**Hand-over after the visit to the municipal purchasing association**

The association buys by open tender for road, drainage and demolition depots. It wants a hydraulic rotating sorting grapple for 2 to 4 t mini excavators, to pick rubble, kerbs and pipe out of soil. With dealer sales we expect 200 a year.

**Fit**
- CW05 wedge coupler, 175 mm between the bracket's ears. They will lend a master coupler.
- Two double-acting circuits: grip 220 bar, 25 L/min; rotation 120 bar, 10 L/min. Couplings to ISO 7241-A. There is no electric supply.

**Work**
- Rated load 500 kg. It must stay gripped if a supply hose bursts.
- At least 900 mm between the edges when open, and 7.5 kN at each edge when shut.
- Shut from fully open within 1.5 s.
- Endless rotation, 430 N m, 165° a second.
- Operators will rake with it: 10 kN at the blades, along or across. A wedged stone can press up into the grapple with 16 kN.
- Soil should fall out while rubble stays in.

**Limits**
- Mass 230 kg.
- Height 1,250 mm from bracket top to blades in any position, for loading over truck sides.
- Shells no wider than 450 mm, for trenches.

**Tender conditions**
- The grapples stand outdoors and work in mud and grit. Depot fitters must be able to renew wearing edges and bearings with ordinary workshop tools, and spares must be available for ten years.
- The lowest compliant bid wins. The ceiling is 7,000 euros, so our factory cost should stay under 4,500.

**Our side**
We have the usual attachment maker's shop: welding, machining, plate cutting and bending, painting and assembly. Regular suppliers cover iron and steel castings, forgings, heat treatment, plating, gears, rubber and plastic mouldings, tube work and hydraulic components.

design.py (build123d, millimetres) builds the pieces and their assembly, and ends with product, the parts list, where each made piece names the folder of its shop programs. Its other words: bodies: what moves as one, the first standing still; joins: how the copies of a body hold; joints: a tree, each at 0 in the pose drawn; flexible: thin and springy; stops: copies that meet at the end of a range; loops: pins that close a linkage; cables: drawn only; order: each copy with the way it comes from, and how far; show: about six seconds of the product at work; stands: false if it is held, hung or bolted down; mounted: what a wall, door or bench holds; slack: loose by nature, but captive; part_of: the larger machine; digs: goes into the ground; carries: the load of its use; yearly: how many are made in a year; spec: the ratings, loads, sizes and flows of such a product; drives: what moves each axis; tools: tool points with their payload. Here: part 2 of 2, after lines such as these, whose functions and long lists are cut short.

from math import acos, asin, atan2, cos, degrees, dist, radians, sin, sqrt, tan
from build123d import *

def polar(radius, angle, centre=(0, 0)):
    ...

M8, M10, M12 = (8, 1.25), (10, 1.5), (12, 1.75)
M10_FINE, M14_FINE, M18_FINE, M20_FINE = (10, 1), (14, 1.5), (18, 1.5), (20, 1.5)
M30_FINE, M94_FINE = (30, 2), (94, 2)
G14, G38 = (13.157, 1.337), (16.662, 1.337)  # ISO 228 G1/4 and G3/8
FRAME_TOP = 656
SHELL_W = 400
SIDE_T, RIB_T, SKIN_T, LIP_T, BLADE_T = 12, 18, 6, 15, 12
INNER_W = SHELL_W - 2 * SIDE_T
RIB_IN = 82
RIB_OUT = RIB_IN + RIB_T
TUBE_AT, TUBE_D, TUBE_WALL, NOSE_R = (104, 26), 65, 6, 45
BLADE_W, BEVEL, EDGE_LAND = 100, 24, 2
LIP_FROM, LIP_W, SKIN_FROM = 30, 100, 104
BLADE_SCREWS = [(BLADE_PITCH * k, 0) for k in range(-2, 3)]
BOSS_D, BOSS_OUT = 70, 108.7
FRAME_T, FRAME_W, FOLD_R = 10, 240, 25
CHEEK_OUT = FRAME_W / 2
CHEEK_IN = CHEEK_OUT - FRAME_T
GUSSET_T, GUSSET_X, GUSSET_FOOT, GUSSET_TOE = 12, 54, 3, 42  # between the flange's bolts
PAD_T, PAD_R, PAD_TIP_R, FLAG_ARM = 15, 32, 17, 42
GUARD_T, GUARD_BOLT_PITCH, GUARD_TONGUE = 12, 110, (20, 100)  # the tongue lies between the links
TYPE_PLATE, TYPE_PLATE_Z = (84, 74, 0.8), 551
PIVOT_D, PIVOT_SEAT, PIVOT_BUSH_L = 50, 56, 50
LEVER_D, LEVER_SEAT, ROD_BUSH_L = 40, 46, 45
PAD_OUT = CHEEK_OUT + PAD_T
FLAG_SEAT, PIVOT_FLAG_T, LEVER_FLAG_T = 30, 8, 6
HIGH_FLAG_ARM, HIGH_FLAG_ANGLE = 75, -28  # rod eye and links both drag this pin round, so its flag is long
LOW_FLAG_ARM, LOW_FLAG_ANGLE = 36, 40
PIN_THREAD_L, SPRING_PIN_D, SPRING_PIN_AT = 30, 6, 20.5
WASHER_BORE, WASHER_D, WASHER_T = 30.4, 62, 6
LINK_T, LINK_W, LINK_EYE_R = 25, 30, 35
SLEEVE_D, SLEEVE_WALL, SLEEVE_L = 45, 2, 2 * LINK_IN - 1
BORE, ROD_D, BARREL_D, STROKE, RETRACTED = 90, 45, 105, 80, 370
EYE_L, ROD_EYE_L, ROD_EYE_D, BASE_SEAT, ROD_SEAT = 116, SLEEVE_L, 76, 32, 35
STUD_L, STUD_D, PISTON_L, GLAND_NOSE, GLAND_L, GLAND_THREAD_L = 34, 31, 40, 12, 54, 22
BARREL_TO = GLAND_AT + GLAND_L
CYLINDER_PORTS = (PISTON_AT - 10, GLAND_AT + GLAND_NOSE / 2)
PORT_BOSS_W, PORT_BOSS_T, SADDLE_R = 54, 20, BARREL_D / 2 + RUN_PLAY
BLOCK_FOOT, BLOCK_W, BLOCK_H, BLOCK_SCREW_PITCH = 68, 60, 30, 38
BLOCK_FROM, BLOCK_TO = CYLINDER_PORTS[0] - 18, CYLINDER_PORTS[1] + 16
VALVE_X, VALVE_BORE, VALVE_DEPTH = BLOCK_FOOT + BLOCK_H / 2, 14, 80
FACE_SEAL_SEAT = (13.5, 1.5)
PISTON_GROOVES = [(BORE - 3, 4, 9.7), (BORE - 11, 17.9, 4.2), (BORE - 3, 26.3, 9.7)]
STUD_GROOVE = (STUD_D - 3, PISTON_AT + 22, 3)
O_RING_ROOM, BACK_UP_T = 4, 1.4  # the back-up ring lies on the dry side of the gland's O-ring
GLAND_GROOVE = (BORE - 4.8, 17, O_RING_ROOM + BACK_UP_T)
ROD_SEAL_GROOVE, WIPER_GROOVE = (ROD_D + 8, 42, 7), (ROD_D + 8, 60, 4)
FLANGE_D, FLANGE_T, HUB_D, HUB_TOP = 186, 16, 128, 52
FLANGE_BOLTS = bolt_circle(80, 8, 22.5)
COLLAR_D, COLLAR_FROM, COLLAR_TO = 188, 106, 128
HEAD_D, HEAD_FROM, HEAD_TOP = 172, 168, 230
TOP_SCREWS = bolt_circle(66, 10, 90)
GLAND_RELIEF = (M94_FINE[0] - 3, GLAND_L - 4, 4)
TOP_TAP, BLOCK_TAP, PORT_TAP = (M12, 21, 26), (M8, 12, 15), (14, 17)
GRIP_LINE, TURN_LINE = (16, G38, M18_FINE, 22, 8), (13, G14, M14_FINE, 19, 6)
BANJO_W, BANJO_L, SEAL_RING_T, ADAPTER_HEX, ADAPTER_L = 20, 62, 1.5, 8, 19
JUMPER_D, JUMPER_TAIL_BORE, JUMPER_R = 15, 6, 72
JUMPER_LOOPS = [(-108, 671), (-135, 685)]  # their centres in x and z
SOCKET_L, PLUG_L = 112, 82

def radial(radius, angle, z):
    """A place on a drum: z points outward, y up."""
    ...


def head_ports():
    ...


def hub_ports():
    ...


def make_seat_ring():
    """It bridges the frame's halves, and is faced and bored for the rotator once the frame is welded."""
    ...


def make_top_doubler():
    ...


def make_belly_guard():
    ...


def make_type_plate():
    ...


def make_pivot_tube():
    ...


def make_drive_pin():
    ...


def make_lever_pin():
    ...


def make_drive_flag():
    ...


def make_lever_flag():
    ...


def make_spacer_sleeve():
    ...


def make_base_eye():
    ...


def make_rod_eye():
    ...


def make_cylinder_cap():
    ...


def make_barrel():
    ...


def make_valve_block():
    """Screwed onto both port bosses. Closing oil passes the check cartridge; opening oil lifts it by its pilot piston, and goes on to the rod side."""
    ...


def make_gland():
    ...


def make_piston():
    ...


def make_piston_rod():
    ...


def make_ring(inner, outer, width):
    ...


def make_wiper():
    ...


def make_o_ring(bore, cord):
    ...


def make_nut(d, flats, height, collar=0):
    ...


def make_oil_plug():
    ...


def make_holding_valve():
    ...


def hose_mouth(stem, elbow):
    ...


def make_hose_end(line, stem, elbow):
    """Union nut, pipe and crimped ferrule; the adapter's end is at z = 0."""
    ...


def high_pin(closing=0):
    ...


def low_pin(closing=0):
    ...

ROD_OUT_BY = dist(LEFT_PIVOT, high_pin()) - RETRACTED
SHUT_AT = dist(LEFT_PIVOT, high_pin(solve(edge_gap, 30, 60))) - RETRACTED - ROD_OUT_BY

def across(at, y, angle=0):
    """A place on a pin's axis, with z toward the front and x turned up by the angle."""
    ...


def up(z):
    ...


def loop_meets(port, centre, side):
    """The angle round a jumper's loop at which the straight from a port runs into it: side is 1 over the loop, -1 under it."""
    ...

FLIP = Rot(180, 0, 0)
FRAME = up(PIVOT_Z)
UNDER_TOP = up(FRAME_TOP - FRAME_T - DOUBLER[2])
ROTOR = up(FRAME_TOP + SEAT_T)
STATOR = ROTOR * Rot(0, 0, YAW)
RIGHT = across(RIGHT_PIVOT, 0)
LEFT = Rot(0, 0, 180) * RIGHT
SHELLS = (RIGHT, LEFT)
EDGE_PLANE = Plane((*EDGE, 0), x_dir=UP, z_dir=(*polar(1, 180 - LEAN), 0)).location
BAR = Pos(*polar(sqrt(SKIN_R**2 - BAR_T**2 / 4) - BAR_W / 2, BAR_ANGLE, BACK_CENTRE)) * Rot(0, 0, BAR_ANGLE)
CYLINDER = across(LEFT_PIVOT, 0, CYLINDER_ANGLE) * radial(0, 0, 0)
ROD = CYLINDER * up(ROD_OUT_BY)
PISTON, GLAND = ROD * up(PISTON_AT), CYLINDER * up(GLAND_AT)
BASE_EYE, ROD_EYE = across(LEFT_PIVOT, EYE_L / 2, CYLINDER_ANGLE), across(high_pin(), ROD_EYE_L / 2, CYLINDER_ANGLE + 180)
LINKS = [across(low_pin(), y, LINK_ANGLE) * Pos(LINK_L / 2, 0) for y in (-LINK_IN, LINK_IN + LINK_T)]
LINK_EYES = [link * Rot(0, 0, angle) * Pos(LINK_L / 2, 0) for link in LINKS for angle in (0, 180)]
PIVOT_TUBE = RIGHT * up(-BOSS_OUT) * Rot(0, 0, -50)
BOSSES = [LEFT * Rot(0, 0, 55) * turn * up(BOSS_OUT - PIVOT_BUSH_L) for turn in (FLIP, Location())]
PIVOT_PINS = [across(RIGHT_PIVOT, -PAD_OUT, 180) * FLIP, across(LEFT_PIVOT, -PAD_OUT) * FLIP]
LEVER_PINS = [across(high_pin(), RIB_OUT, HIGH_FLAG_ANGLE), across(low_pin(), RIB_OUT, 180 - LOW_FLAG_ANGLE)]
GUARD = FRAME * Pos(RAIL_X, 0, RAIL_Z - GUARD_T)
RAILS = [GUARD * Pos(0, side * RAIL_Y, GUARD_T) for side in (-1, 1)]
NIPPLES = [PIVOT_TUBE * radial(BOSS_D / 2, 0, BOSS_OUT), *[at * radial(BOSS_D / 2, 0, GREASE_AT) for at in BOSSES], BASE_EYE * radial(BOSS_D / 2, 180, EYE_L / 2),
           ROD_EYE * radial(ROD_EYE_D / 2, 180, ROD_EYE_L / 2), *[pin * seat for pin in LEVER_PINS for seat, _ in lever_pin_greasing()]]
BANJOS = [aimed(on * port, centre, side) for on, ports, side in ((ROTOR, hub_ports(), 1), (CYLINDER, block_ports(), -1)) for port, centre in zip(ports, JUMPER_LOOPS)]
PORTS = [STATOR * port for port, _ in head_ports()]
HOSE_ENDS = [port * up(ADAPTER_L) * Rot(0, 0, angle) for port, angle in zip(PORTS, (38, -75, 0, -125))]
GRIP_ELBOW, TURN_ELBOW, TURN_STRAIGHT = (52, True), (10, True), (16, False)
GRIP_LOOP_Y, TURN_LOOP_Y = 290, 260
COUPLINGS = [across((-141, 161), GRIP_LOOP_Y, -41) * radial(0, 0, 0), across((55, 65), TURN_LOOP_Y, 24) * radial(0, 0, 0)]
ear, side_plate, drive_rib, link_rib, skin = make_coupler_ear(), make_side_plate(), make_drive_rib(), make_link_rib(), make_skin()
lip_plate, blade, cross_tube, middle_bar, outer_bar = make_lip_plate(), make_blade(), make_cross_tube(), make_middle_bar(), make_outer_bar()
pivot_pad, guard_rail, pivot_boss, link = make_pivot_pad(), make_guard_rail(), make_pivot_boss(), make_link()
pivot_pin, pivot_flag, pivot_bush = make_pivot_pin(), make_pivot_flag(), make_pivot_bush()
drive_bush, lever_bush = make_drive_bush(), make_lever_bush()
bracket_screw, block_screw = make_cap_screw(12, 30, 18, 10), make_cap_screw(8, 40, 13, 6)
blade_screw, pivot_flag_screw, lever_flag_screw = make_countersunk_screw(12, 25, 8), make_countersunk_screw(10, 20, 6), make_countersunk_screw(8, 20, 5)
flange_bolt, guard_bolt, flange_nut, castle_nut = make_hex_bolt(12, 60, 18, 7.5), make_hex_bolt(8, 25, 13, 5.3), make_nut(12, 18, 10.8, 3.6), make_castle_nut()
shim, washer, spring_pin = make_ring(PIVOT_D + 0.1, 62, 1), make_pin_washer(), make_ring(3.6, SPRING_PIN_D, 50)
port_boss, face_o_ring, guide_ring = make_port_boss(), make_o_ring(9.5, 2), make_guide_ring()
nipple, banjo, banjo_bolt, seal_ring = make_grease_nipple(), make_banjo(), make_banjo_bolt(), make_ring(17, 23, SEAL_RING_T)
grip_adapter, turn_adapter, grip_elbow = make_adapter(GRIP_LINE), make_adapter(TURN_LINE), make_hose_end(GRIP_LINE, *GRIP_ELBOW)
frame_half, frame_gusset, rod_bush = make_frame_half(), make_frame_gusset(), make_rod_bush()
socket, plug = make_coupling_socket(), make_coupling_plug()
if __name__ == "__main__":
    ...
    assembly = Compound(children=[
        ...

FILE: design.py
        *[ROTOR * Pos(*at, FLANGE_T) * flange_nut for at in FLANGE_BOLTS],  # Flange nut
        *[FRAME * Rot(0, 0, angle) * frame_half for angle in (180, 0)],  # Frame half
        up(FRAME_TOP) * make_seat_ring(),  # Seat ring
        UNDER_TOP * make_top_doubler(),  # Top doubler
        *[FRAME * radial(0, angle, 0) * up(side * GUSSET_X - GUSSET_T / 2) * frame_gusset for angle in (180, 0) for side in (-1, 1)],  # Frame gusset
        *[pin * up(z) * pivot_pad for pin in PIVOT_PINS for z in (0, PAD_T + FRAME_W)],  # Pivot pad
        *[at * guard_rail for at in RAILS],  # Guard rail
        GUARD * make_belly_guard(),  # Belly guard
        *[at * Pos(side * GUARD_BOLT_PITCH / 2, 0, -GUARD_T) * FLIP * guard_bolt for at in RAILS for side in (-1, 1)],  # Guard bolt
        across((0, TYPE_PLATE_Z), -CHEEK_OUT) * make_type_plate(),  # Type plate
        *[shell * up(z) * side_plate for shell in SHELLS for z in (-SHELL_W / 2, INNER_W / 2)],  # Side plate
        *[RIGHT * up(z) * drive_rib for z in (-RIB_OUT, RIB_IN)],  # Drive rib
        *[LEFT * up(z) * link_rib for z in (-RIB_OUT, RIB_IN)],  # Link rib
        *[shell * skin for shell in SHELLS],  # Skin
        *[shell * Pos(*TUBE_AT, -SHELL_W / 2) * cross_tube for shell in SHELLS],  # Cross tube
        *[shell * BAR * up(-RIB_IN) * middle_bar for shell in SHELLS],  # Middle bar
        *[shell * BAR * up(z) * outer_bar for shell in SHELLS for z in (-INNER_W / 2, RIB_OUT)],  # Outer bar
        *[shell * EDGE_PLANE * Pos(0, LIP_FROM, BLADE_T) * lip_plate for shell in SHELLS],  # Lip plate
        *[shell * EDGE_PLANE * Pos(0, BLADE_W / 2) * blade for shell in SHELLS],  # Blade
        *[shell * EDGE_PLANE * Pos(0, BLADE_W / 2, 0.06) * Pos(*at) * FLIP * blade_screw for shell in SHELLS for at in BLADE_SCREWS],  # Blade screw
        PIVOT_TUBE * make_pivot_tube(),  # Pivot tube
        *[at * pivot_boss for at in BOSSES],  # Pivot boss
        *[at * pivot_bush for at in (PIVOT_TUBE * up(PIVOT_BUSH_L) * FLIP, PIVOT_TUBE * up(2 * BOSS_OUT - PIVOT_BUSH_L), *BOSSES, BASE_EYE * up(PIVOT_BUSH_L) * FLIP, BASE_EYE * up(EYE_L - PIVOT_BUSH_L))],  # Pivot bush
        *[at * pivot_pin for at in PIVOT_PINS],  # Pivot pin
        *[at * FLIP * pivot_flag for at in PIVOT_PINS],  # Pivot flag
        *[at * FLIP * Pos(FLAG_ARM, 0, PIVOT_FLAG_T - 0.05) * pivot_flag_screw for at in PIVOT_PINS],  # Pivot flag screw
        *[at * up(PAD_OUT + y) * shim for at in PIVOT_PINS for y in (-CHEEK_IN, CHEEK_IN - 1)],  # Shim
        *[at * up(2 * PAD_OUT) * washer for at in PIVOT_PINS],  # Pin washer
        *[at * up(2 * PAD_OUT + WASHER_T) * castle_nut for at in PIVOT_PINS],  # Castle nut
        *[at * radial(-25, 90, 2 * PAD_OUT + SPRING_PIN_AT) * spring_pin for at in PIVOT_PINS],  # Spring pin
        LEVER_PINS[0] * make_drive_pin(),  # Drive pin
        LEVER_PINS[1] * make_lever_pin(),  # Lever pin
        LEVER_PINS[0] * FLIP * make_drive_flag(),  # Drive flag
        LEVER_PINS[1] * FLIP * make_lever_flag(),  # Lever flag
        *[at * FLIP * Pos(arm, 0, LEVER_FLAG_T - 0.04) * lever_flag_screw for at, arm in zip(LEVER_PINS, (HIGH_FLAG_ARM, LOW_FLAG_ARM))],  # Lever flag screw
        *[at * link for at in LINKS],  # Link
        *[at * drive_bush for at in LINK_EYES[::2]],  # Drive bush
        *[at * lever_bush for at in LINK_EYES[1::2]],  # Lever bush
        *[at * rod_bush for at in (ROD_EYE * up(ROD_BUSH_L) * FLIP, ROD_EYE * up(ROD_EYE_L - ROD_BUSH_L))],  # Rod bush
        across(low_pin(), SLEEVE_L / 2) * make_spacer_sleeve(),  # Spacer sleeve
        *[at * nipple for at in NIPPLES],  # Grease nipple
        BASE_EYE * make_base_eye(),  # Base eye
        CYLINDER * make_cylinder_cap(),  # Cylinder cap
        CYLINDER * make_barrel(),  # Barrel
        *[CYLINDER * up(z - PORT_BOSS_T / 2) * port_boss for z in CYLINDER_PORTS],  # Port boss
        CYLINDER * make_valve_block(),  # Valve block
        *[CYLINDER * radial(BLOCK_FOOT + FACE_SEAL_SEAT[1] / 2, 0, z) * face_o_ring for z in CYLINDER_PORTS],  # Face O-ring
        *[CYLINDER * radial(BLOCK_FOOT + BLOCK_H, 0, z) * Pos(side * BLOCK_SCREW_PITCH / 2, 0) * block_screw for z in CYLINDER_PORTS for side in (-1, 1)],  # Block screw
        CYLINDER * Pos(VALVE_X, 0, BLOCK_TO) * make_oil_plug(),  # Oil plug
        CYLINDER * Pos(VALVE_X, 0, BLOCK_FROM) * make_holding_valve(),  # Holding valve
        GLAND * make_gland(),  # Gland
        GLAND * up(GLAND_GROOVE[1] + O_RING_ROOM / 2) * make_o_ring(85, 3),  # Gland O-ring
        GLAND * up(GLAND_GROOVE[1] + O_RING_ROOM) * make_ring(GLAND_GROOVE[0], BORE, BACK_UP_T),  # Back-up ring
        GLAND * up(ROD_SEAL_GROOVE[1] + 0.5) * make_ring(ROD_D - 1.2, ROD_SEAL_GROOVE[0], 6),  # Rod seal
        GLAND * up(WIPER_GROOVE[1]) * make_wiper(),  # Wiper
        ROD * make_piston_rod(),  # Piston rod
        ROD_EYE * make_rod_eye(),  # Rod eye
        PISTON * make_piston(),  # Piston
        PISTON * up(PISTON_GROOVES[1][1] + 0.2) * make_ring(PISTON_GROOVES[1][0], BORE + 1.4, 3.8),  # Piston seal
        *[PISTON * up(groove[1] + 0.1) * guide_ring for groove in PISTON_GROOVES[::2]],  # Guide ring
        ROD * up(STUD_GROOVE[1] + STUD_GROOVE[2] / 2) * make_o_ring(STUD_GROOVE[0], 2),  # Piston O-ring
        PISTON * FLIP * make_nut(M30_FINE[0], 46, 22, collar=8),  # Piston nut
        *[at * up(SEAL_RING_T) * banjo for at in BANJOS],  # Banjo
        *[at * up(BANJO_W + 2 * SEAL_RING_T) * banjo_bolt for at in BANJOS],  # Banjo bolt
        *[at * up(z) * seal_ring for at in BANJOS for z in (0, SEAL_RING_T + BANJO_W)],  # Copper ring
        *[at * grip_adapter for at in PORTS[:2]],  # Grip adapter
        *[at * turn_adapter for at in PORTS[2:]],  # Rotation adapter
        *[at * grip_elbow for at in HOSE_ENDS[:2]],  # Grip hose elbow
        HOSE_ENDS[2] * make_hose_end(TURN_LINE, *TURN_STRAIGHT),  # Rotation hose end
        HOSE_ENDS[3] * make_hose_end(TURN_LINE, *TURN_ELBOW),  # Rotation hose elbow
        *[at * socket for at in COUPLINGS],  # Coupling socket
        *[at * plug for at in COUPLINGS],  # Coupling plug
    ])


# ---- The product
def copies(name, *numbers):
    """copies("Shim", 4) is the first four; copies("Shim", 3, 4) those that are numbered."""
    return [f"{name}-{k}" for k in (numbers if len(numbers) > 1 else range(1, numbers[0] + 1))]


def point(place):
    return list(place.position)


def way(place, sign=1):
    return list(Plane(place).z_dir * sign)


def put(names, direction=None, travel=0):
    step = {"put": [names] if isinstance(names, str) else names}
    return {**step, "from": list(direction), "travel": travel} if direction else step


def group(name, *steps):
    return {"group": name, "steps": list(steps)}


def thread(size, start, end, male=True):
    return {"male": male, "d": size[0], "pitch": size[1], "from": [0, 0, start], "to": [0, 0, end]}


def hole_thread(size, place, depth):
    return {**thread(size, 0, 0, male=False), "from": point(place), "to": point(place * up(-depth))}


def made(material, finish, *names):
    return {name: {"folder": name.lower().replace(" ", "_"), "material": material, "finish": finish, **({"threads": [CUT_THREADS[name]]} if name in CUT_THREADS else {})} for name in names}


def bought(name, grams, *threads, material="steel C45", finish="zinc steel"):
    return {"bought": name, "material": material, "finish": finish, "grams": grams, **({"threads": list(threads)} if threads else {})}


def seal(name, grams, material="TPU"):
    return bought(name, grams, material=material, finish="black rubber")


def hose(d, *stations):
    return {"d": d, "finish": "black rubber", "through": [[body, list(at), list(direction)] for body, at, direction in stations]}


def leaving(body, mouth, sign=1):
    return body, point(mouth), way(mouth, sign)


def jumper(k):
    """From the hub's banjo, round its loop and a little inward, to the valve block's banjo."""
    centre, start, end = JUMPER_LOOPS[k], BANJO_MOUTHS[k], BANJO_MOUTHS[k + 2]
    first, last = loop_meets(BANJOS[k], centre, 1), loop_meets(BANJOS[k + 2], centre, -1)
    inward, length, stations = end.position.Y - start.position.Y, JUMPER_R * radians(last - first), []
    for share in (0, 0.2, 0.45, 0.7):
        angle = first + share * (last - first)
        (x, z), (dx, dz) = polar(JUMPER_R, angle, centre), polar(1, angle + 90)
        y, dy = start.position.Y + inward * share**2 * (3 - 2 * share), 6 * inward * share * (1 - share) / length
        stations.append(("frame", (x, y, z), (dx, dy, dz)))
    return hose(JUMPER_D, leaving("frame", start), *stations, leaving("barrel", end, -1))


def slewed(angle):
    return {"rotation": angle, **{f"{body} swing": angle for body in HOSE_LOOPS}}


def fit_nipple(k):
    return put(f"Grease nipple-{k}", way(NIPPLES[k - 1]), 20)


def fit_banjo(k):
    return [put(name, way(BANJOS[k - 1]), 40) for name in (f"Copper ring-{2 * k - 1}", f"Banjo-{k}", f"Copper ring-{2 * k}", f"Banjo bolt-{k}")]


def shell_copies(k):
    return [*[f"{name}-{k}" for name in ("Skin", "Cross tube", "Middle bar", "Lip plate", "Blade", "Lever flag screw")], LEVER_PIN_COPIES[k - 1], LEVER_FLAGS[k - 1],
            *[copy for name in ("Side plate", "Outer bar", "Pivot bush") for copy in copies(name, 2 * k - 1, 2 * k)], *blade_screws(k)]


def blade_screws(k):
    return copies("Blade screw", k * len(BLADE_SCREWS))[-len(BLADE_SCREWS):]


def shell_welds(k, ribs, hubs):
    welds = [(f"Skin-{k}", f"Lip plate-{k}"), (f"Skin-{k}", f"Middle bar-{k}")]
    for web, hub, side, bar in zip(ribs, hubs, copies("Side plate", 2 * k - 1, 2 * k), copies("Outer bar", 2 * k - 1, 2 * k)):
        welds += [(web, other) for other in (hub, f"Cross tube-{k}", f"Skin-{k}", f"Middle bar-{k}", bar)]
        welds += [(side, other) for other in (f"Cross tube-{k}", f"Skin-{k}", f"Lip plate-{k}", bar)]
    return welds


def shell_steps(k, ribs, hubs, nipples):
    shell = SHELLS[k - 1]
    sides, outward = (way(shell, -1), way(shell)), way(shell * EDGE_PLANE, -1)
    pair = lambda name, travel: [put(copy, side, travel) for copy, side in zip(copies(name, 2 * k - 1, 2 * k), sides)]
    return [put(f"Cross tube-{k}"), *[put(copy, side, 130) for copy, side in zip(ribs, sides)], *[put(copy, side, 220) for copy, side in zip(hubs, sides)],
            put(f"Skin-{k}", outward, 80), put(f"Lip plate-{k}", way(shell * EDGE_PLANE), 40), put([f"Middle bar-{k}", *copies("Outer bar", 2 * k - 1, 2 * k)], way(shell * EDGE_PLANE), 50),
            *pair("Side plate", 30), *pair("Pivot bush", 60), *map(fit_nipple, nipples), put(f"Blade-{k}", outward, 30), put(blade_screws(k), outward, 30)]


ABOVE, BELOW, FRONT, BACK = (0, 0, 1), (0, 0, -1), (0, -1, 0), (0, 1, 0)
ROD_SIDE, CAP_SIDE, LINK_SIDE = way(CYLINDER), way(CYLINDER, -1), way(LINKS[0] * radial(0, 180, 0))
VALVE_SIDE, BARREL_SIDE = (way(CYLINDER * radial(0, angle, 0)) for angle in (0, 180))
BLUE = "#0f6db8 paint"
LEVER_PIN_COPIES = "Drive pin-1", "Lever pin-1"
LEVER_FLAGS = "Drive flag-1", "Lever flag-1"
HOSE_LOOPS = GRIP_LOOP, TURN_LOOP = "grip coupling", "rotation coupling"
CUT_THREADS = {"Barrel": thread(M94_FINE, BARREL_TO, BARREL_TO - GLAND_THREAD_L, male=False), "Gland": thread(M94_FINE, GLAND_L - GLAND_THREAD_L, GLAND_RELIEF[1])}
# The tilting moment is what a push of 15 kN at the blades asks of the unit
ROTATOR = "rigid-mount hydraulic rotator motor for excavators to 4 t, flanged at both ends, 900 N m at 250 bar, two-line swivel 250 bar, tilting moment 12 kN m"
BANJO_MOUTHS = [at * radial(BANJO_L, 0, SEAL_RING_T + BANJO_W / 2) for at in BANJOS]
SUPPLY_MOUTHS = [at * hose_mouth(*kind) for at, kind in zip(HOSE_ENDS, (GRIP_ELBOW, GRIP_ELBOW, TURN_STRAIGHT, TURN_ELBOW))]
# MAG fillet welds. Cap to barrel is a full V butt weld; a flag is welded from outside, in the chamfer of its pin's stub, and seats on bare steel.
# The ears' seams run round the base plate's ends, where the stress peaks, and their toes are ground smooth there.
# They have a leg of 8, and under the plate they stop 45 each side of its middle, clear of the rotator's head.
# Pivot tube and bosses have a leg of 6 outside the ribs, and of 4 inside, dressed where the links pass.
# Seat ring and doubler strap the frame's halves together, each welded round rim and bore; the halves' seam is welded only at its ends, clear of the seat.
# The gussets are welded all round with a leg of 6, unbroken over the doubler's bead of 8; under the doubler it is 5, clear of the socket on the flange's bolts.
# Each port boss is welded tight round its port with a 5 mm throat, before the barrel is bored and honed.
WELDS = [*[("Base plate-1", copy) for copy in copies("Coupler ear", 2)],
         copies("Frame half", 2), *[(f"Frame half-{k}", copy) for k in (1, 2) for copy in ("Seat ring-1", "Top doubler-1", f"Guard rail-{k}", *copies("Pivot pad", k, k + 2))],
         *[(copy, other) for k in (1, 2) for copy in copies("Frame gusset", 2 * k - 1, 2 * k) for other in (f"Frame half-{k}", "Top doubler-1")],
         *shell_welds(1, copies("Drive rib", 2), ["Pivot tube-1"] * 2), *shell_welds(2, copies("Link rib", 2), copies("Pivot boss", 2)),
         *zip(copies("Pivot pin", 2), copies("Pivot flag", 2)), *zip(LEVER_PIN_COPIES, LEVER_FLAGS),
         ("Base eye-1", "Cylinder cap-1"), ("Cylinder cap-1", "Barrel-1"), ("Piston rod-1", "Rod eye-1"),
         *[("Barrel-1", copy) for copy in copies("Port boss", 2)]]
PRESSED = [*zip(copies("Pivot bush", 6), ("Pivot tube-1", "Pivot tube-1", "Pivot boss-1", "Pivot boss-2", "Base eye-1", "Base eye-1")),
           *zip(copies("Drive bush", 2) + copies("Lever bush", 2) + copies("Rod bush", 2), ("Link-1", "Link-2", "Link-1", "Link-2", "Rod eye-1", "Rod eye-1")),
           *zip(copies("Spring pin", 2), copies("Pivot pin", 2))]

product = {
    "name": "Rotating sorting grapple",
    "yearly": 200,
    "pieces": {
        **made("structural steel S355", BLUE, "Base plate", "Coupler ear", "Frame half", "Seat ring", "Top doubler", "Frame gusset", "Pivot pad", "Guard rail", "Belly guard", "Drive rib", "Link rib",
               "Cross tube", "Middle bar", "Outer bar", "Lip plate", "Pivot tube", "Pivot boss", "Pivot flag", "Lever flag", "Link", "Spacer sleeve",
               "Pin washer", "Base eye", "Rod eye", "Cylinder cap", "Barrel", "Valve block", "Port boss"),
        **made("wear steel 450 HB", BLUE, "Side plate", "Skin"),
        **made("structural steel S690", BLUE, "Drive flag"),
        **made("wear steel 450 HB", "steel", "Blade"),
        **made("ductile iron", BLUE, "Gland"),
        **made("ductile iron", "steel", "Piston"),
        **made("alloy steel 42CrMo4", BLUE, "Pivot pin", "Drive pin", "Lever pin"),  # all 42CrMo4 is bought quenched and tempered
        **made("structural steel S355", "chrome", "Piston rod"),
        **made("phosphor bronze", "bronze", "Pivot bush", "Rod bush"),
        **made("case-hardening steel 16MnCr5", "steel", "Drive bush", "Lever bush"),
        **made("aluminium 5052-H32", "aluminium", "Type plate"),
        "Rotator case": bought(ROTATOR, 18000, *[hole_thread(M12, Pos(*at, HEAD_TOP), TOP_TAP[1]) for at in TOP_SCREWS],
                               *[hole_thread(size, port, PORT_TAP[0]) for port, size in head_ports()], material="ductile iron", finish=BLUE),
        "Rotator spindle": bought(ROTATOR, 15000, *[hole_thread(G38, port, PORT_TAP[0]) for port in hub_ports()], material="alloy steel 42CrMo4", finish=BLUE),
        # Screws are grade 10.9. Those without a lock nut, and the gland, go in with threadlocker.
        "Bracket screw": {"bought": "ISO4762 M12x30"},
        "Block screw": {"bought": "ISO4762 M8x40"},
        "Flange bolt": {"bought": "ISO4017 M12x60", "finish": BLUE},
        "Flange nut": bought("self-locking nut ISO 7040 M12, class 10", 17, thread(M12, 0, 14.4, male=False), finish=BLUE),
        "Guard bolt": {"bought": "ISO4017 M8x25"},
        "Blade screw": {"bought": "ISO10642 M12x25"},
        "Pivot flag screw": {"bought": "ISO10642 M10x20", "finish": BLUE},
        "Lever flag screw": {"bought": "ISO10642 M8x20"},
        "Piston nut": bought("self-locking nut DIN 985 M30x2, class 10", 212, thread(M30_FINE, 0, 30, male=False)),
        # The O-rings are 90 Shore A
        "Face O-ring": {"bought": "ORING 9.5x2", "material": "rubber NBR"},
        "Gland O-ring": {"bought": "ORING 85x3", "material": "rubber NBR"},
        "Piston O-ring": {"bought": "ORING 28x2", "material": "rubber NBR"},
        "Back-up ring": seal("back-up ring 90x85.2x1.4, uncut, 55 Shore D, 400 bar", 1),
        "Wiper": seal("rod wiper lip ring 45x53x4/7", 3),
        "Rod seal": seal("U-cup rod lip seal 45x53x6, 400 bar", 5),
        "Piston seal": seal("double-acting piston lip seal for groove 90x79x4.2, 400 bar", 7),
        "Guide ring": {**bought("split piston guide ring 90x87x9.5", 8, material="PTFE", finish="brown plastic"), "flexible": True},
        "Shim": bought("shim ring DIN 988 50x62x1", 8, finish="steel"),  # thicker or thinner, as the weldments need
        "Castle nut": bought("low castle nut DIN 937 M30x2", 130, thread(M30_FINE, 0, 18, male=False)),
        "Spring pin": bought("spring pin ISO 8752 6x50", 7, material="spring steel"),  # 6.4 across when free; drawn as it sits, without its slit
        "Grease nipple": bought("grease nipple DIN 71412 A M10x1", 8, thread(M10_FINE, 0, -5.5)),
        "Oil plug": bought("taper screw plug DIN 906 M10x1", 4, thread(M10_FINE, 0, -8)),
        "Holding valve": bought("pilot-operated check valve cartridge M20x1.5, 3:1, 350 bar 40 L/min", 100, thread(M20_FINE, 0, 11)),
        "Banjo": bought("crimp banjo hose end G3/8 DN8", 95),
        "Banjo bolt": bought("banjo bolt G3/8", 65, thread(G38, -20, -34)),
        "Copper ring": bought("copper washer DIN 7603 17x23x1.5", 2, material="copper", finish="copper"),
        "Grip adapter": bought("stud adapter ISO 8434-1 12L, G3/8 to M18x1.5", 55, thread(G38, 0, -11), thread(M18_FINE, ADAPTER_HEX, ADAPTER_L)),
        "Rotation adapter": bought("stud adapter ISO 8434-1 8L, G1/4 to M14x1.5", 38, thread(G14, 0, -11), thread(M14_FINE, ADAPTER_HEX, ADAPTER_L)),
        "Grip hose elbow": bought("crimp hose end DKOL 90 long drop M18x1.5 DN10", 135, thread(M18_FINE, -9, 0, male=False)),
        "Rotation hose end": bought("crimp hose end DKOL M14x1.5 DN6", 75, thread(M14_FINE, -9, 0, male=False)),
        "Rotation hose elbow": bought("crimp hose end DKOL 90 M14x1.5 DN6", 90, thread(M14_FINE, -9, 0, male=False)),
        "Coupling socket": bought("quick coupling ISO 7241-A 3/8 with crimp tails", 270),  # each half and its screwed-in hose tail are drawn as one
        "Coupling plug": bought("quick coupling ISO 7241-A 3/8 with crimp tails", 180),
    },
    "bodies": {
        "bracket": ["Base plate-1"],
        "frame": [*[f"{name}-1" for name in ("Seat ring", "Top doubler", "Belly guard", "Type plate", "Rotator spindle")],
                  *[copy for name in ("Frame half", "Guard rail", "Pivot pin", "Pivot flag", "Pivot flag screw", "Pin washer", "Castle nut", "Spring pin", "Banjo", "Banjo bolt") for copy in copies(name, 2)],
                  *[copy for name in ("Frame gusset", "Pivot pad", "Guard bolt", "Shim", "Copper ring") for copy in copies(name, 4)], *copies("Flange bolt", 8), *copies("Flange nut", 8)],
        "right shell": [*shell_copies(1), *copies("Drive rib", 2), "Pivot tube-1", *copies("Grease nipple", 1, 6, 7)],
        "left shell": [*shell_copies(2), *copies("Link rib", 2), *copies("Pivot boss", 2), "Spacer sleeve-1", *copies("Grease nipple", 2, 3, 8, 9)],  # the sleeve is free to turn on its pin
        "barrel": [*[f"{name}-1" for name in ("Barrel", "Base eye", "Cylinder cap", "Valve block", "Oil plug", "Holding valve", "Gland", "Gland O-ring", "Back-up ring", "Rod seal", "Wiper")],
                   *copies("Port boss", 2), *copies("Face O-ring", 2), *copies("Block screw", 4),
                   *copies("Pivot bush", 5, 6), *copies("Banjo", 3, 4), *copies("Banjo bolt", 3, 4), *copies("Copper ring", 5, 6, 7, 8), "Grease nipple-4"],
        "rod": [*[f"{name}-1" for name in ("Piston rod", "Rod eye", "Piston", "Piston seal", "Piston O-ring", "Piston nut")], *copies("Guide ring", 2), *copies("Rod bush", 2), "Grease nipple-5"],
        "front link": ["Link-1", "Drive bush-1", "Lever bush-1"],
        "rear link": ["Link-2", "Drive bush-2", "Lever bush-2"],
        **{body: [f"Coupling socket-{k}", f"Coupling plug-{k}"] for k, body in enumerate(HOSE_LOOPS, 1)},
    },
    "joins": [*[[*pair, "weld"] for pair in WELDS], *[[*pair, "press"] for pair in PRESSED], ["Type plate-1", "Frame half-1", "glue"]],
    "joints": [
        {"name": "rotation", "type": "hinge", "on": "bracket", "moves": "frame", "at": point(ROTOR * up(COLLAR_FROM)), "axis": ABOVE},
        {"name": "right pivot", "type": "hinge", "on": "frame", "moves": "right shell", "at": point(RIGHT), "axis": BACK},
        {"name": "left pivot", "type": "hinge", "on": "frame", "moves": "left shell", "at": point(LEFT), "axis": FRONT},
        {"name": "cylinder base", "type": "hinge", "on": "frame", "moves": "barrel", "at": point(LEFT), "axis": BACK},
        {"name": "grip", "type": "slide", "on": "barrel", "moves": "rod", "at": point(GLAND), "axis": ROD_SIDE, "range": [-ROD_OUT_BY, SHUT_AT]},
        *[{"name": f"{body} eye", "type": "hinge", "on": "right shell", "moves": body, "at": point(at * up(LINK_T / 2)), "axis": BACK} for body, at in zip(("front link", "rear link"), LINK_EYES[::2])],
        *[{"name": f"{body} swing", "type": "hinge", "on": "bracket", "moves": body, "at": [0, 0, at.position.Z], "axis": ABOVE, "slack": True} for body, at in zip(HOSE_LOOPS, COUPLINGS)],
    ],
    "loops": [{"between": ["rod", "right shell"], "at": point(across(high_pin(), 0)), "axis": BACK},
              *[{"between": [body, "left shell"], "at": point(at * up(LINK_T / 2)), "axis": BACK} for body, at in zip(("front link", "rear link"), LINK_EYES[1::2])]],
    "stops": [{"joint": "grip", "at": -ROD_OUT_BY, "between": ["Piston rod-1", "Cylinder cap-1"]}, {"joint": "grip", "at": SHUT_AT, "between": copies("Blade", 2)}],
    # Rotator: 900 N m at 250 bar is 430 at the 120 bar of its circuit; with 330 cm3 a turn and its slip, 10 L/min give 28 rpm.
    # Cylinder: 63.6 cm2 at 220 bar closes. It opens with 105 kN, and its brake is the holding valve, which only keeps it from opening
    "drives": [{"joint": "rotation", "by": ["Rotator case-1", "Rotator spindle-1"], "rated": 430, "peak": 430, "speed": 165},
               {"joint": "grip", "by": ["Barrel-1", "Piston-1"], "rated": 139000, "peak": 139000, "speed": 65, "brake": True}],
    # The shells centre the load on the rotator's axis, and draw it up against the belly guard.
    "tools": [{"on": "Belly guard-1", "at": [0, 0, GUARD.position.Z], "payload_kg": 500}],
    # Supply, from the excavator's spring-centred valves, whose port reliefs let the rotator slip under a knock; the grapple has no electrics.
    #   Grip, 220 bar and 25 L/min: two DN10 hoses to the rotator's head, through its swivel, then two jumpers to the valve block.
    #   Rotation, 120 bar and 10 L/min: two DN6 hoses to the motor's ports in the head.
    # Off the machine each pair is plugged into itself.
    "cables": [
        jumper(0), jumper(1),
        hose(GRIP_LINE[0], leaving("bracket", SUPPLY_MOUTHS[0]), ("bracket", (-180, 205, 850), (-0.2, 0.4, -1)),
             (GRIP_LOOP, (-222, GRIP_LOOP_Y, 560), (-0.1, 0, -1)), (GRIP_LOOP, (-238, GRIP_LOOP_Y, 320), (0, 0, -1)), leaving(GRIP_LOOP, COUPLINGS[0] * up(-PLUG_L))),
        hose(GRIP_LINE[0], leaving("bracket", SUPPLY_MOUTHS[1]), (GRIP_LOOP, (45, GRIP_LOOP_Y, 480), (0, 0, -1)), (GRIP_LOOP, (40, GRIP_LOOP_Y, 180), (-0.1, 0, -1)),
             leaving(GRIP_LOOP, COUPLINGS[0] * up(SOCKET_L), -1)),
        hose(TURN_LINE[0], leaving("bracket", SUPPLY_MOUTHS[2]), ("bracket", (215, 190, 760), (0.3, 0.55, -1)), (TURN_LOOP, (254, TURN_LOOP_Y, 520), (0.05, 0, -1)),
             (TURN_LOOP, (240, TURN_LOOP_Y, 235), (-0.3, 0, -1)), leaving(TURN_LOOP, COUPLINGS[1] * up(SOCKET_L), -1)),
        hose(TURN_LINE[0], leaving("bracket", SUPPLY_MOUTHS[3]), (TURN_LOOP, (-90, 235, 560), (-0.3, 0.2, -1)), (TURN_LOOP, (-160, TURN_LOOP_Y, 200), (0, 0, -1)),
             (TURN_LOOP, (-88, TURN_LOOP_Y, 20), (1, 0, -0.15)), leaving(TURN_LOOP, COUPLINGS[1] * up(-PLUG_L))),
    ],
    "order": [
        group("frame", put("Frame half-1"), put("Frame half-2", BACK, 30), put("Seat ring-1", ABOVE, 20), put("Top doubler-1", BELOW, 220), put(copies("Frame gusset", 4), BELOW, 200),
              put(copies("Pivot pad", 1, 3), FRONT, 30), put(copies("Pivot pad", 2, 4), BACK, 30), put(copies("Guard rail", 2), BELOW, 40)),
        group("bracket", put("Base plate-1"), put("Coupler ear-1", way(STATOR * radial(0, 180, 0)), 30), put("Coupler ear-2", way(STATOR * radial(0, 0, 0)), 30)),
        group("right shell", *shell_steps(1, copies("Drive rib", 2), ["Pivot tube-1"], [1])),
        group("left shell", *shell_steps(2, copies("Link rib", 2), copies("Pivot boss", 2), [2, 3])),
        *[group(f"pivot pin {k}", put(f"Pivot pin-{k}"), put(f"Pivot flag-{k}", FRONT, 20)) for k in (1, 2)],
        *[group(f"lever pin {k}", put(LEVER_PIN_COPIES[k - 1]), put(LEVER_FLAGS[k - 1], BACK, 20), fit_nipple(4 + 2 * k), fit_nipple(5 + 2 * k)) for k in (1, 2)],
        *[group(f"link {k}", put(f"Link-{k}"), put([f"Drive bush-{k}", f"Lever bush-{k}"], FRONT, 30)) for k in (1, 2)],
        group("valve", put("Valve block-1"), put("Holding valve-1", CAP_SIDE, 70), put("Oil plug-1", ROD_SIDE, 20), put(copies("Face O-ring", 2), BARREL_SIDE, 10)),
        group("barrel", put("Barrel-1"), put(copies("Port boss", 2), VALVE_SIDE, 20), put("Cylinder cap-1", CAP_SIDE, 20), put("Base eye-1", CAP_SIDE, 20),
              put("Pivot bush-5", BACK, 60), put("Pivot bush-6", FRONT, 60), fit_nipple(4),
              put("@valve", VALVE_SIDE, 20), put(copies("Block screw", 4), VALVE_SIDE, 50), *fit_banjo(3), *fit_banjo(4)),
        group("gland", put("Gland-1"), put("Back-up ring-1", CAP_SIDE, 30), put("Gland O-ring-1", CAP_SIDE, 30), put("Rod seal-1", ROD_SIDE, 30), put("Wiper-1", ROD_SIDE, 20)),
        group("piston", put("Piston-1"), put("Piston seal-1", CAP_SIDE, 30), put("Guide ring-1", CAP_SIDE, 20), put("Guide ring-2", ROD_SIDE, 20)),
        group("rod", put("Piston rod-1"), put("Rod eye-1", ROD_SIDE, 20), put("Rod bush-1", BACK, 60), put("Rod bush-2", FRONT, 60), fit_nipple(5),
              put("@gland", CAP_SIDE, 230), put("Piston O-ring-1", CAP_SIDE, 70), put("@piston", CAP_SIDE, 80), put("Piston nut-1", CAP_SIDE, 40)),
        group("cylinder", put("@barrel"), put("@rod", ROD_SIDE, 220)),
        group("linkage", put("@right shell"), put("@cylinder", CAP_SIDE, 90), put("@link 1", LINK_SIDE, 90), put("@link 2", LINK_SIDE, 90), put("@lever pin 1", BACK, 210), put("Lever flag screw-1", BACK, 30)),
        put("@frame"), put(["Rotator case-1", "Rotator spindle-1"], ABOVE, 30), put(copies("Flange bolt", 8), BELOW, 70),
        *[{"put": [copy], "path": [[0, 0, 19], [x / 2, y / 2, 0]]} for copy, (x, y) in zip(copies("Flange nut", 8), FLANGE_BOLTS)],
        put("@linkage", BELOW, 200), put(copies("Shim", 1, 2), BELOW, 80), put("@pivot pin 1", FRONT, 310),
        put("@left shell", (-1, 0, 0), 150), put(copies("Shim", 3, 4), BELOW, 80), put("@pivot pin 2", FRONT, 310),
        put("Spacer sleeve-1", BELOW, 70), put("@lever pin 2", BACK, 210), put("Lever flag screw-2", BACK, 30),
        put(copies("Pivot flag screw", 2), FRONT, 30), put(copies("Pin washer", 2), BACK, 40), put(copies("Castle nut", 2), BACK, 40), put(copies("Spring pin", 2), ABOVE, 60),
        put("Belly guard-1", BELOW, 30), put(copies("Guard bolt", 4), BELOW, 30), *fit_banjo(1), *fit_banjo(2),
        *[put(copy, way(port), 20) for copy, port in zip((*copies("Grip adapter", 2), *copies("Rotation adapter", 2), *copies("Grip hose elbow", 2), "Rotation hose end-1", "Rotation hose elbow-1"), PORTS * 2)],
        put("@bracket", ABOVE, 100), put(copies("Bracket screw", 10), ABOVE, 50),
        *[put([f"Coupling socket-{k}", f"Coupling plug-{k}"], BACK, 50) for k in (1, 2)], put("Type plate-1", FRONT, 10),
    ],
    "show": [{"move": {"grip": -ROD_OUT_BY}, "seconds": 0.6}, {"move": {"grip": SHUT_AT}, "seconds": 1.4}, {"move": slewed(60), "seconds": 1.2},
             {"move": {"grip": -ROD_OUT_BY}, "seconds": 1.2}, {"move": {**slewed(0), "grip": 0}, "seconds": 1.6}],
    "carries": [{"on": copies("Blade", 2), "newtons": 4900}],
    "stands": False,
    "mounted": copies("Coupler ear", 2),
    "part_of": "mini excavator",
    "digs": [*copies("Blade", 2), *copies("Blade screw", 10), *copies("Lip plate", 2), *copies("Side plate", 4), *copies("Skin", 2)],
    "spec": {
        "size": [1060, None, 1052],
        "grams": 196000,
        "mates": [["Rotator case-1", "G3/8"], ["Rotator case-1", "G1/4"]],
        "work": [{"drive": "grip", "by": "fluid", "out": "right pivot", "travel": 55, "newtons": 6700000, "rated": 139000}],  # 7.5 kN at each edge, when shut
        # A wedged stone presses on the belly guard; the excavator rakes with 10 kN, along the frame or across it
        "loads": [{"in": "Barrel-1", "bar": 220}, {"on": "Belly guard-1", "newtons": 16000, "way": ABOVE, "at": [5, 0, GUARD.position.Z]},
                  {"on": "Blade-1", "newtons": 10000, "way": [1, 0, 0]}, {"on": copies("Blade", 2), "newtons": 10000, "way": BACK}],
        "flows": [{"of": "hydraulic oil", "bar": bar, "in": point(a * up(-20)), "out": point(b * up(-20)), "bore": bore} for bar, bore, a, b in (
            (220, 5, SUPPLY_MOUTHS[0], BANJO_MOUTHS[0]), (220, 5, SUPPLY_MOUTHS[1], BANJO_MOUTHS[1]),
            (220, 5, BANJO_MOUTHS[2], CYLINDER * radial(BORE / 2 + 22, 0, CYLINDER_PORTS[1])), (220, 3, BANJO_MOUTHS[3], CYLINDER * radial(BORE / 2 + 22, 0, CYLINDER_PORTS[0])),
            (120, 4, *SUPPLY_MOUTHS[2:]))],
    },
}
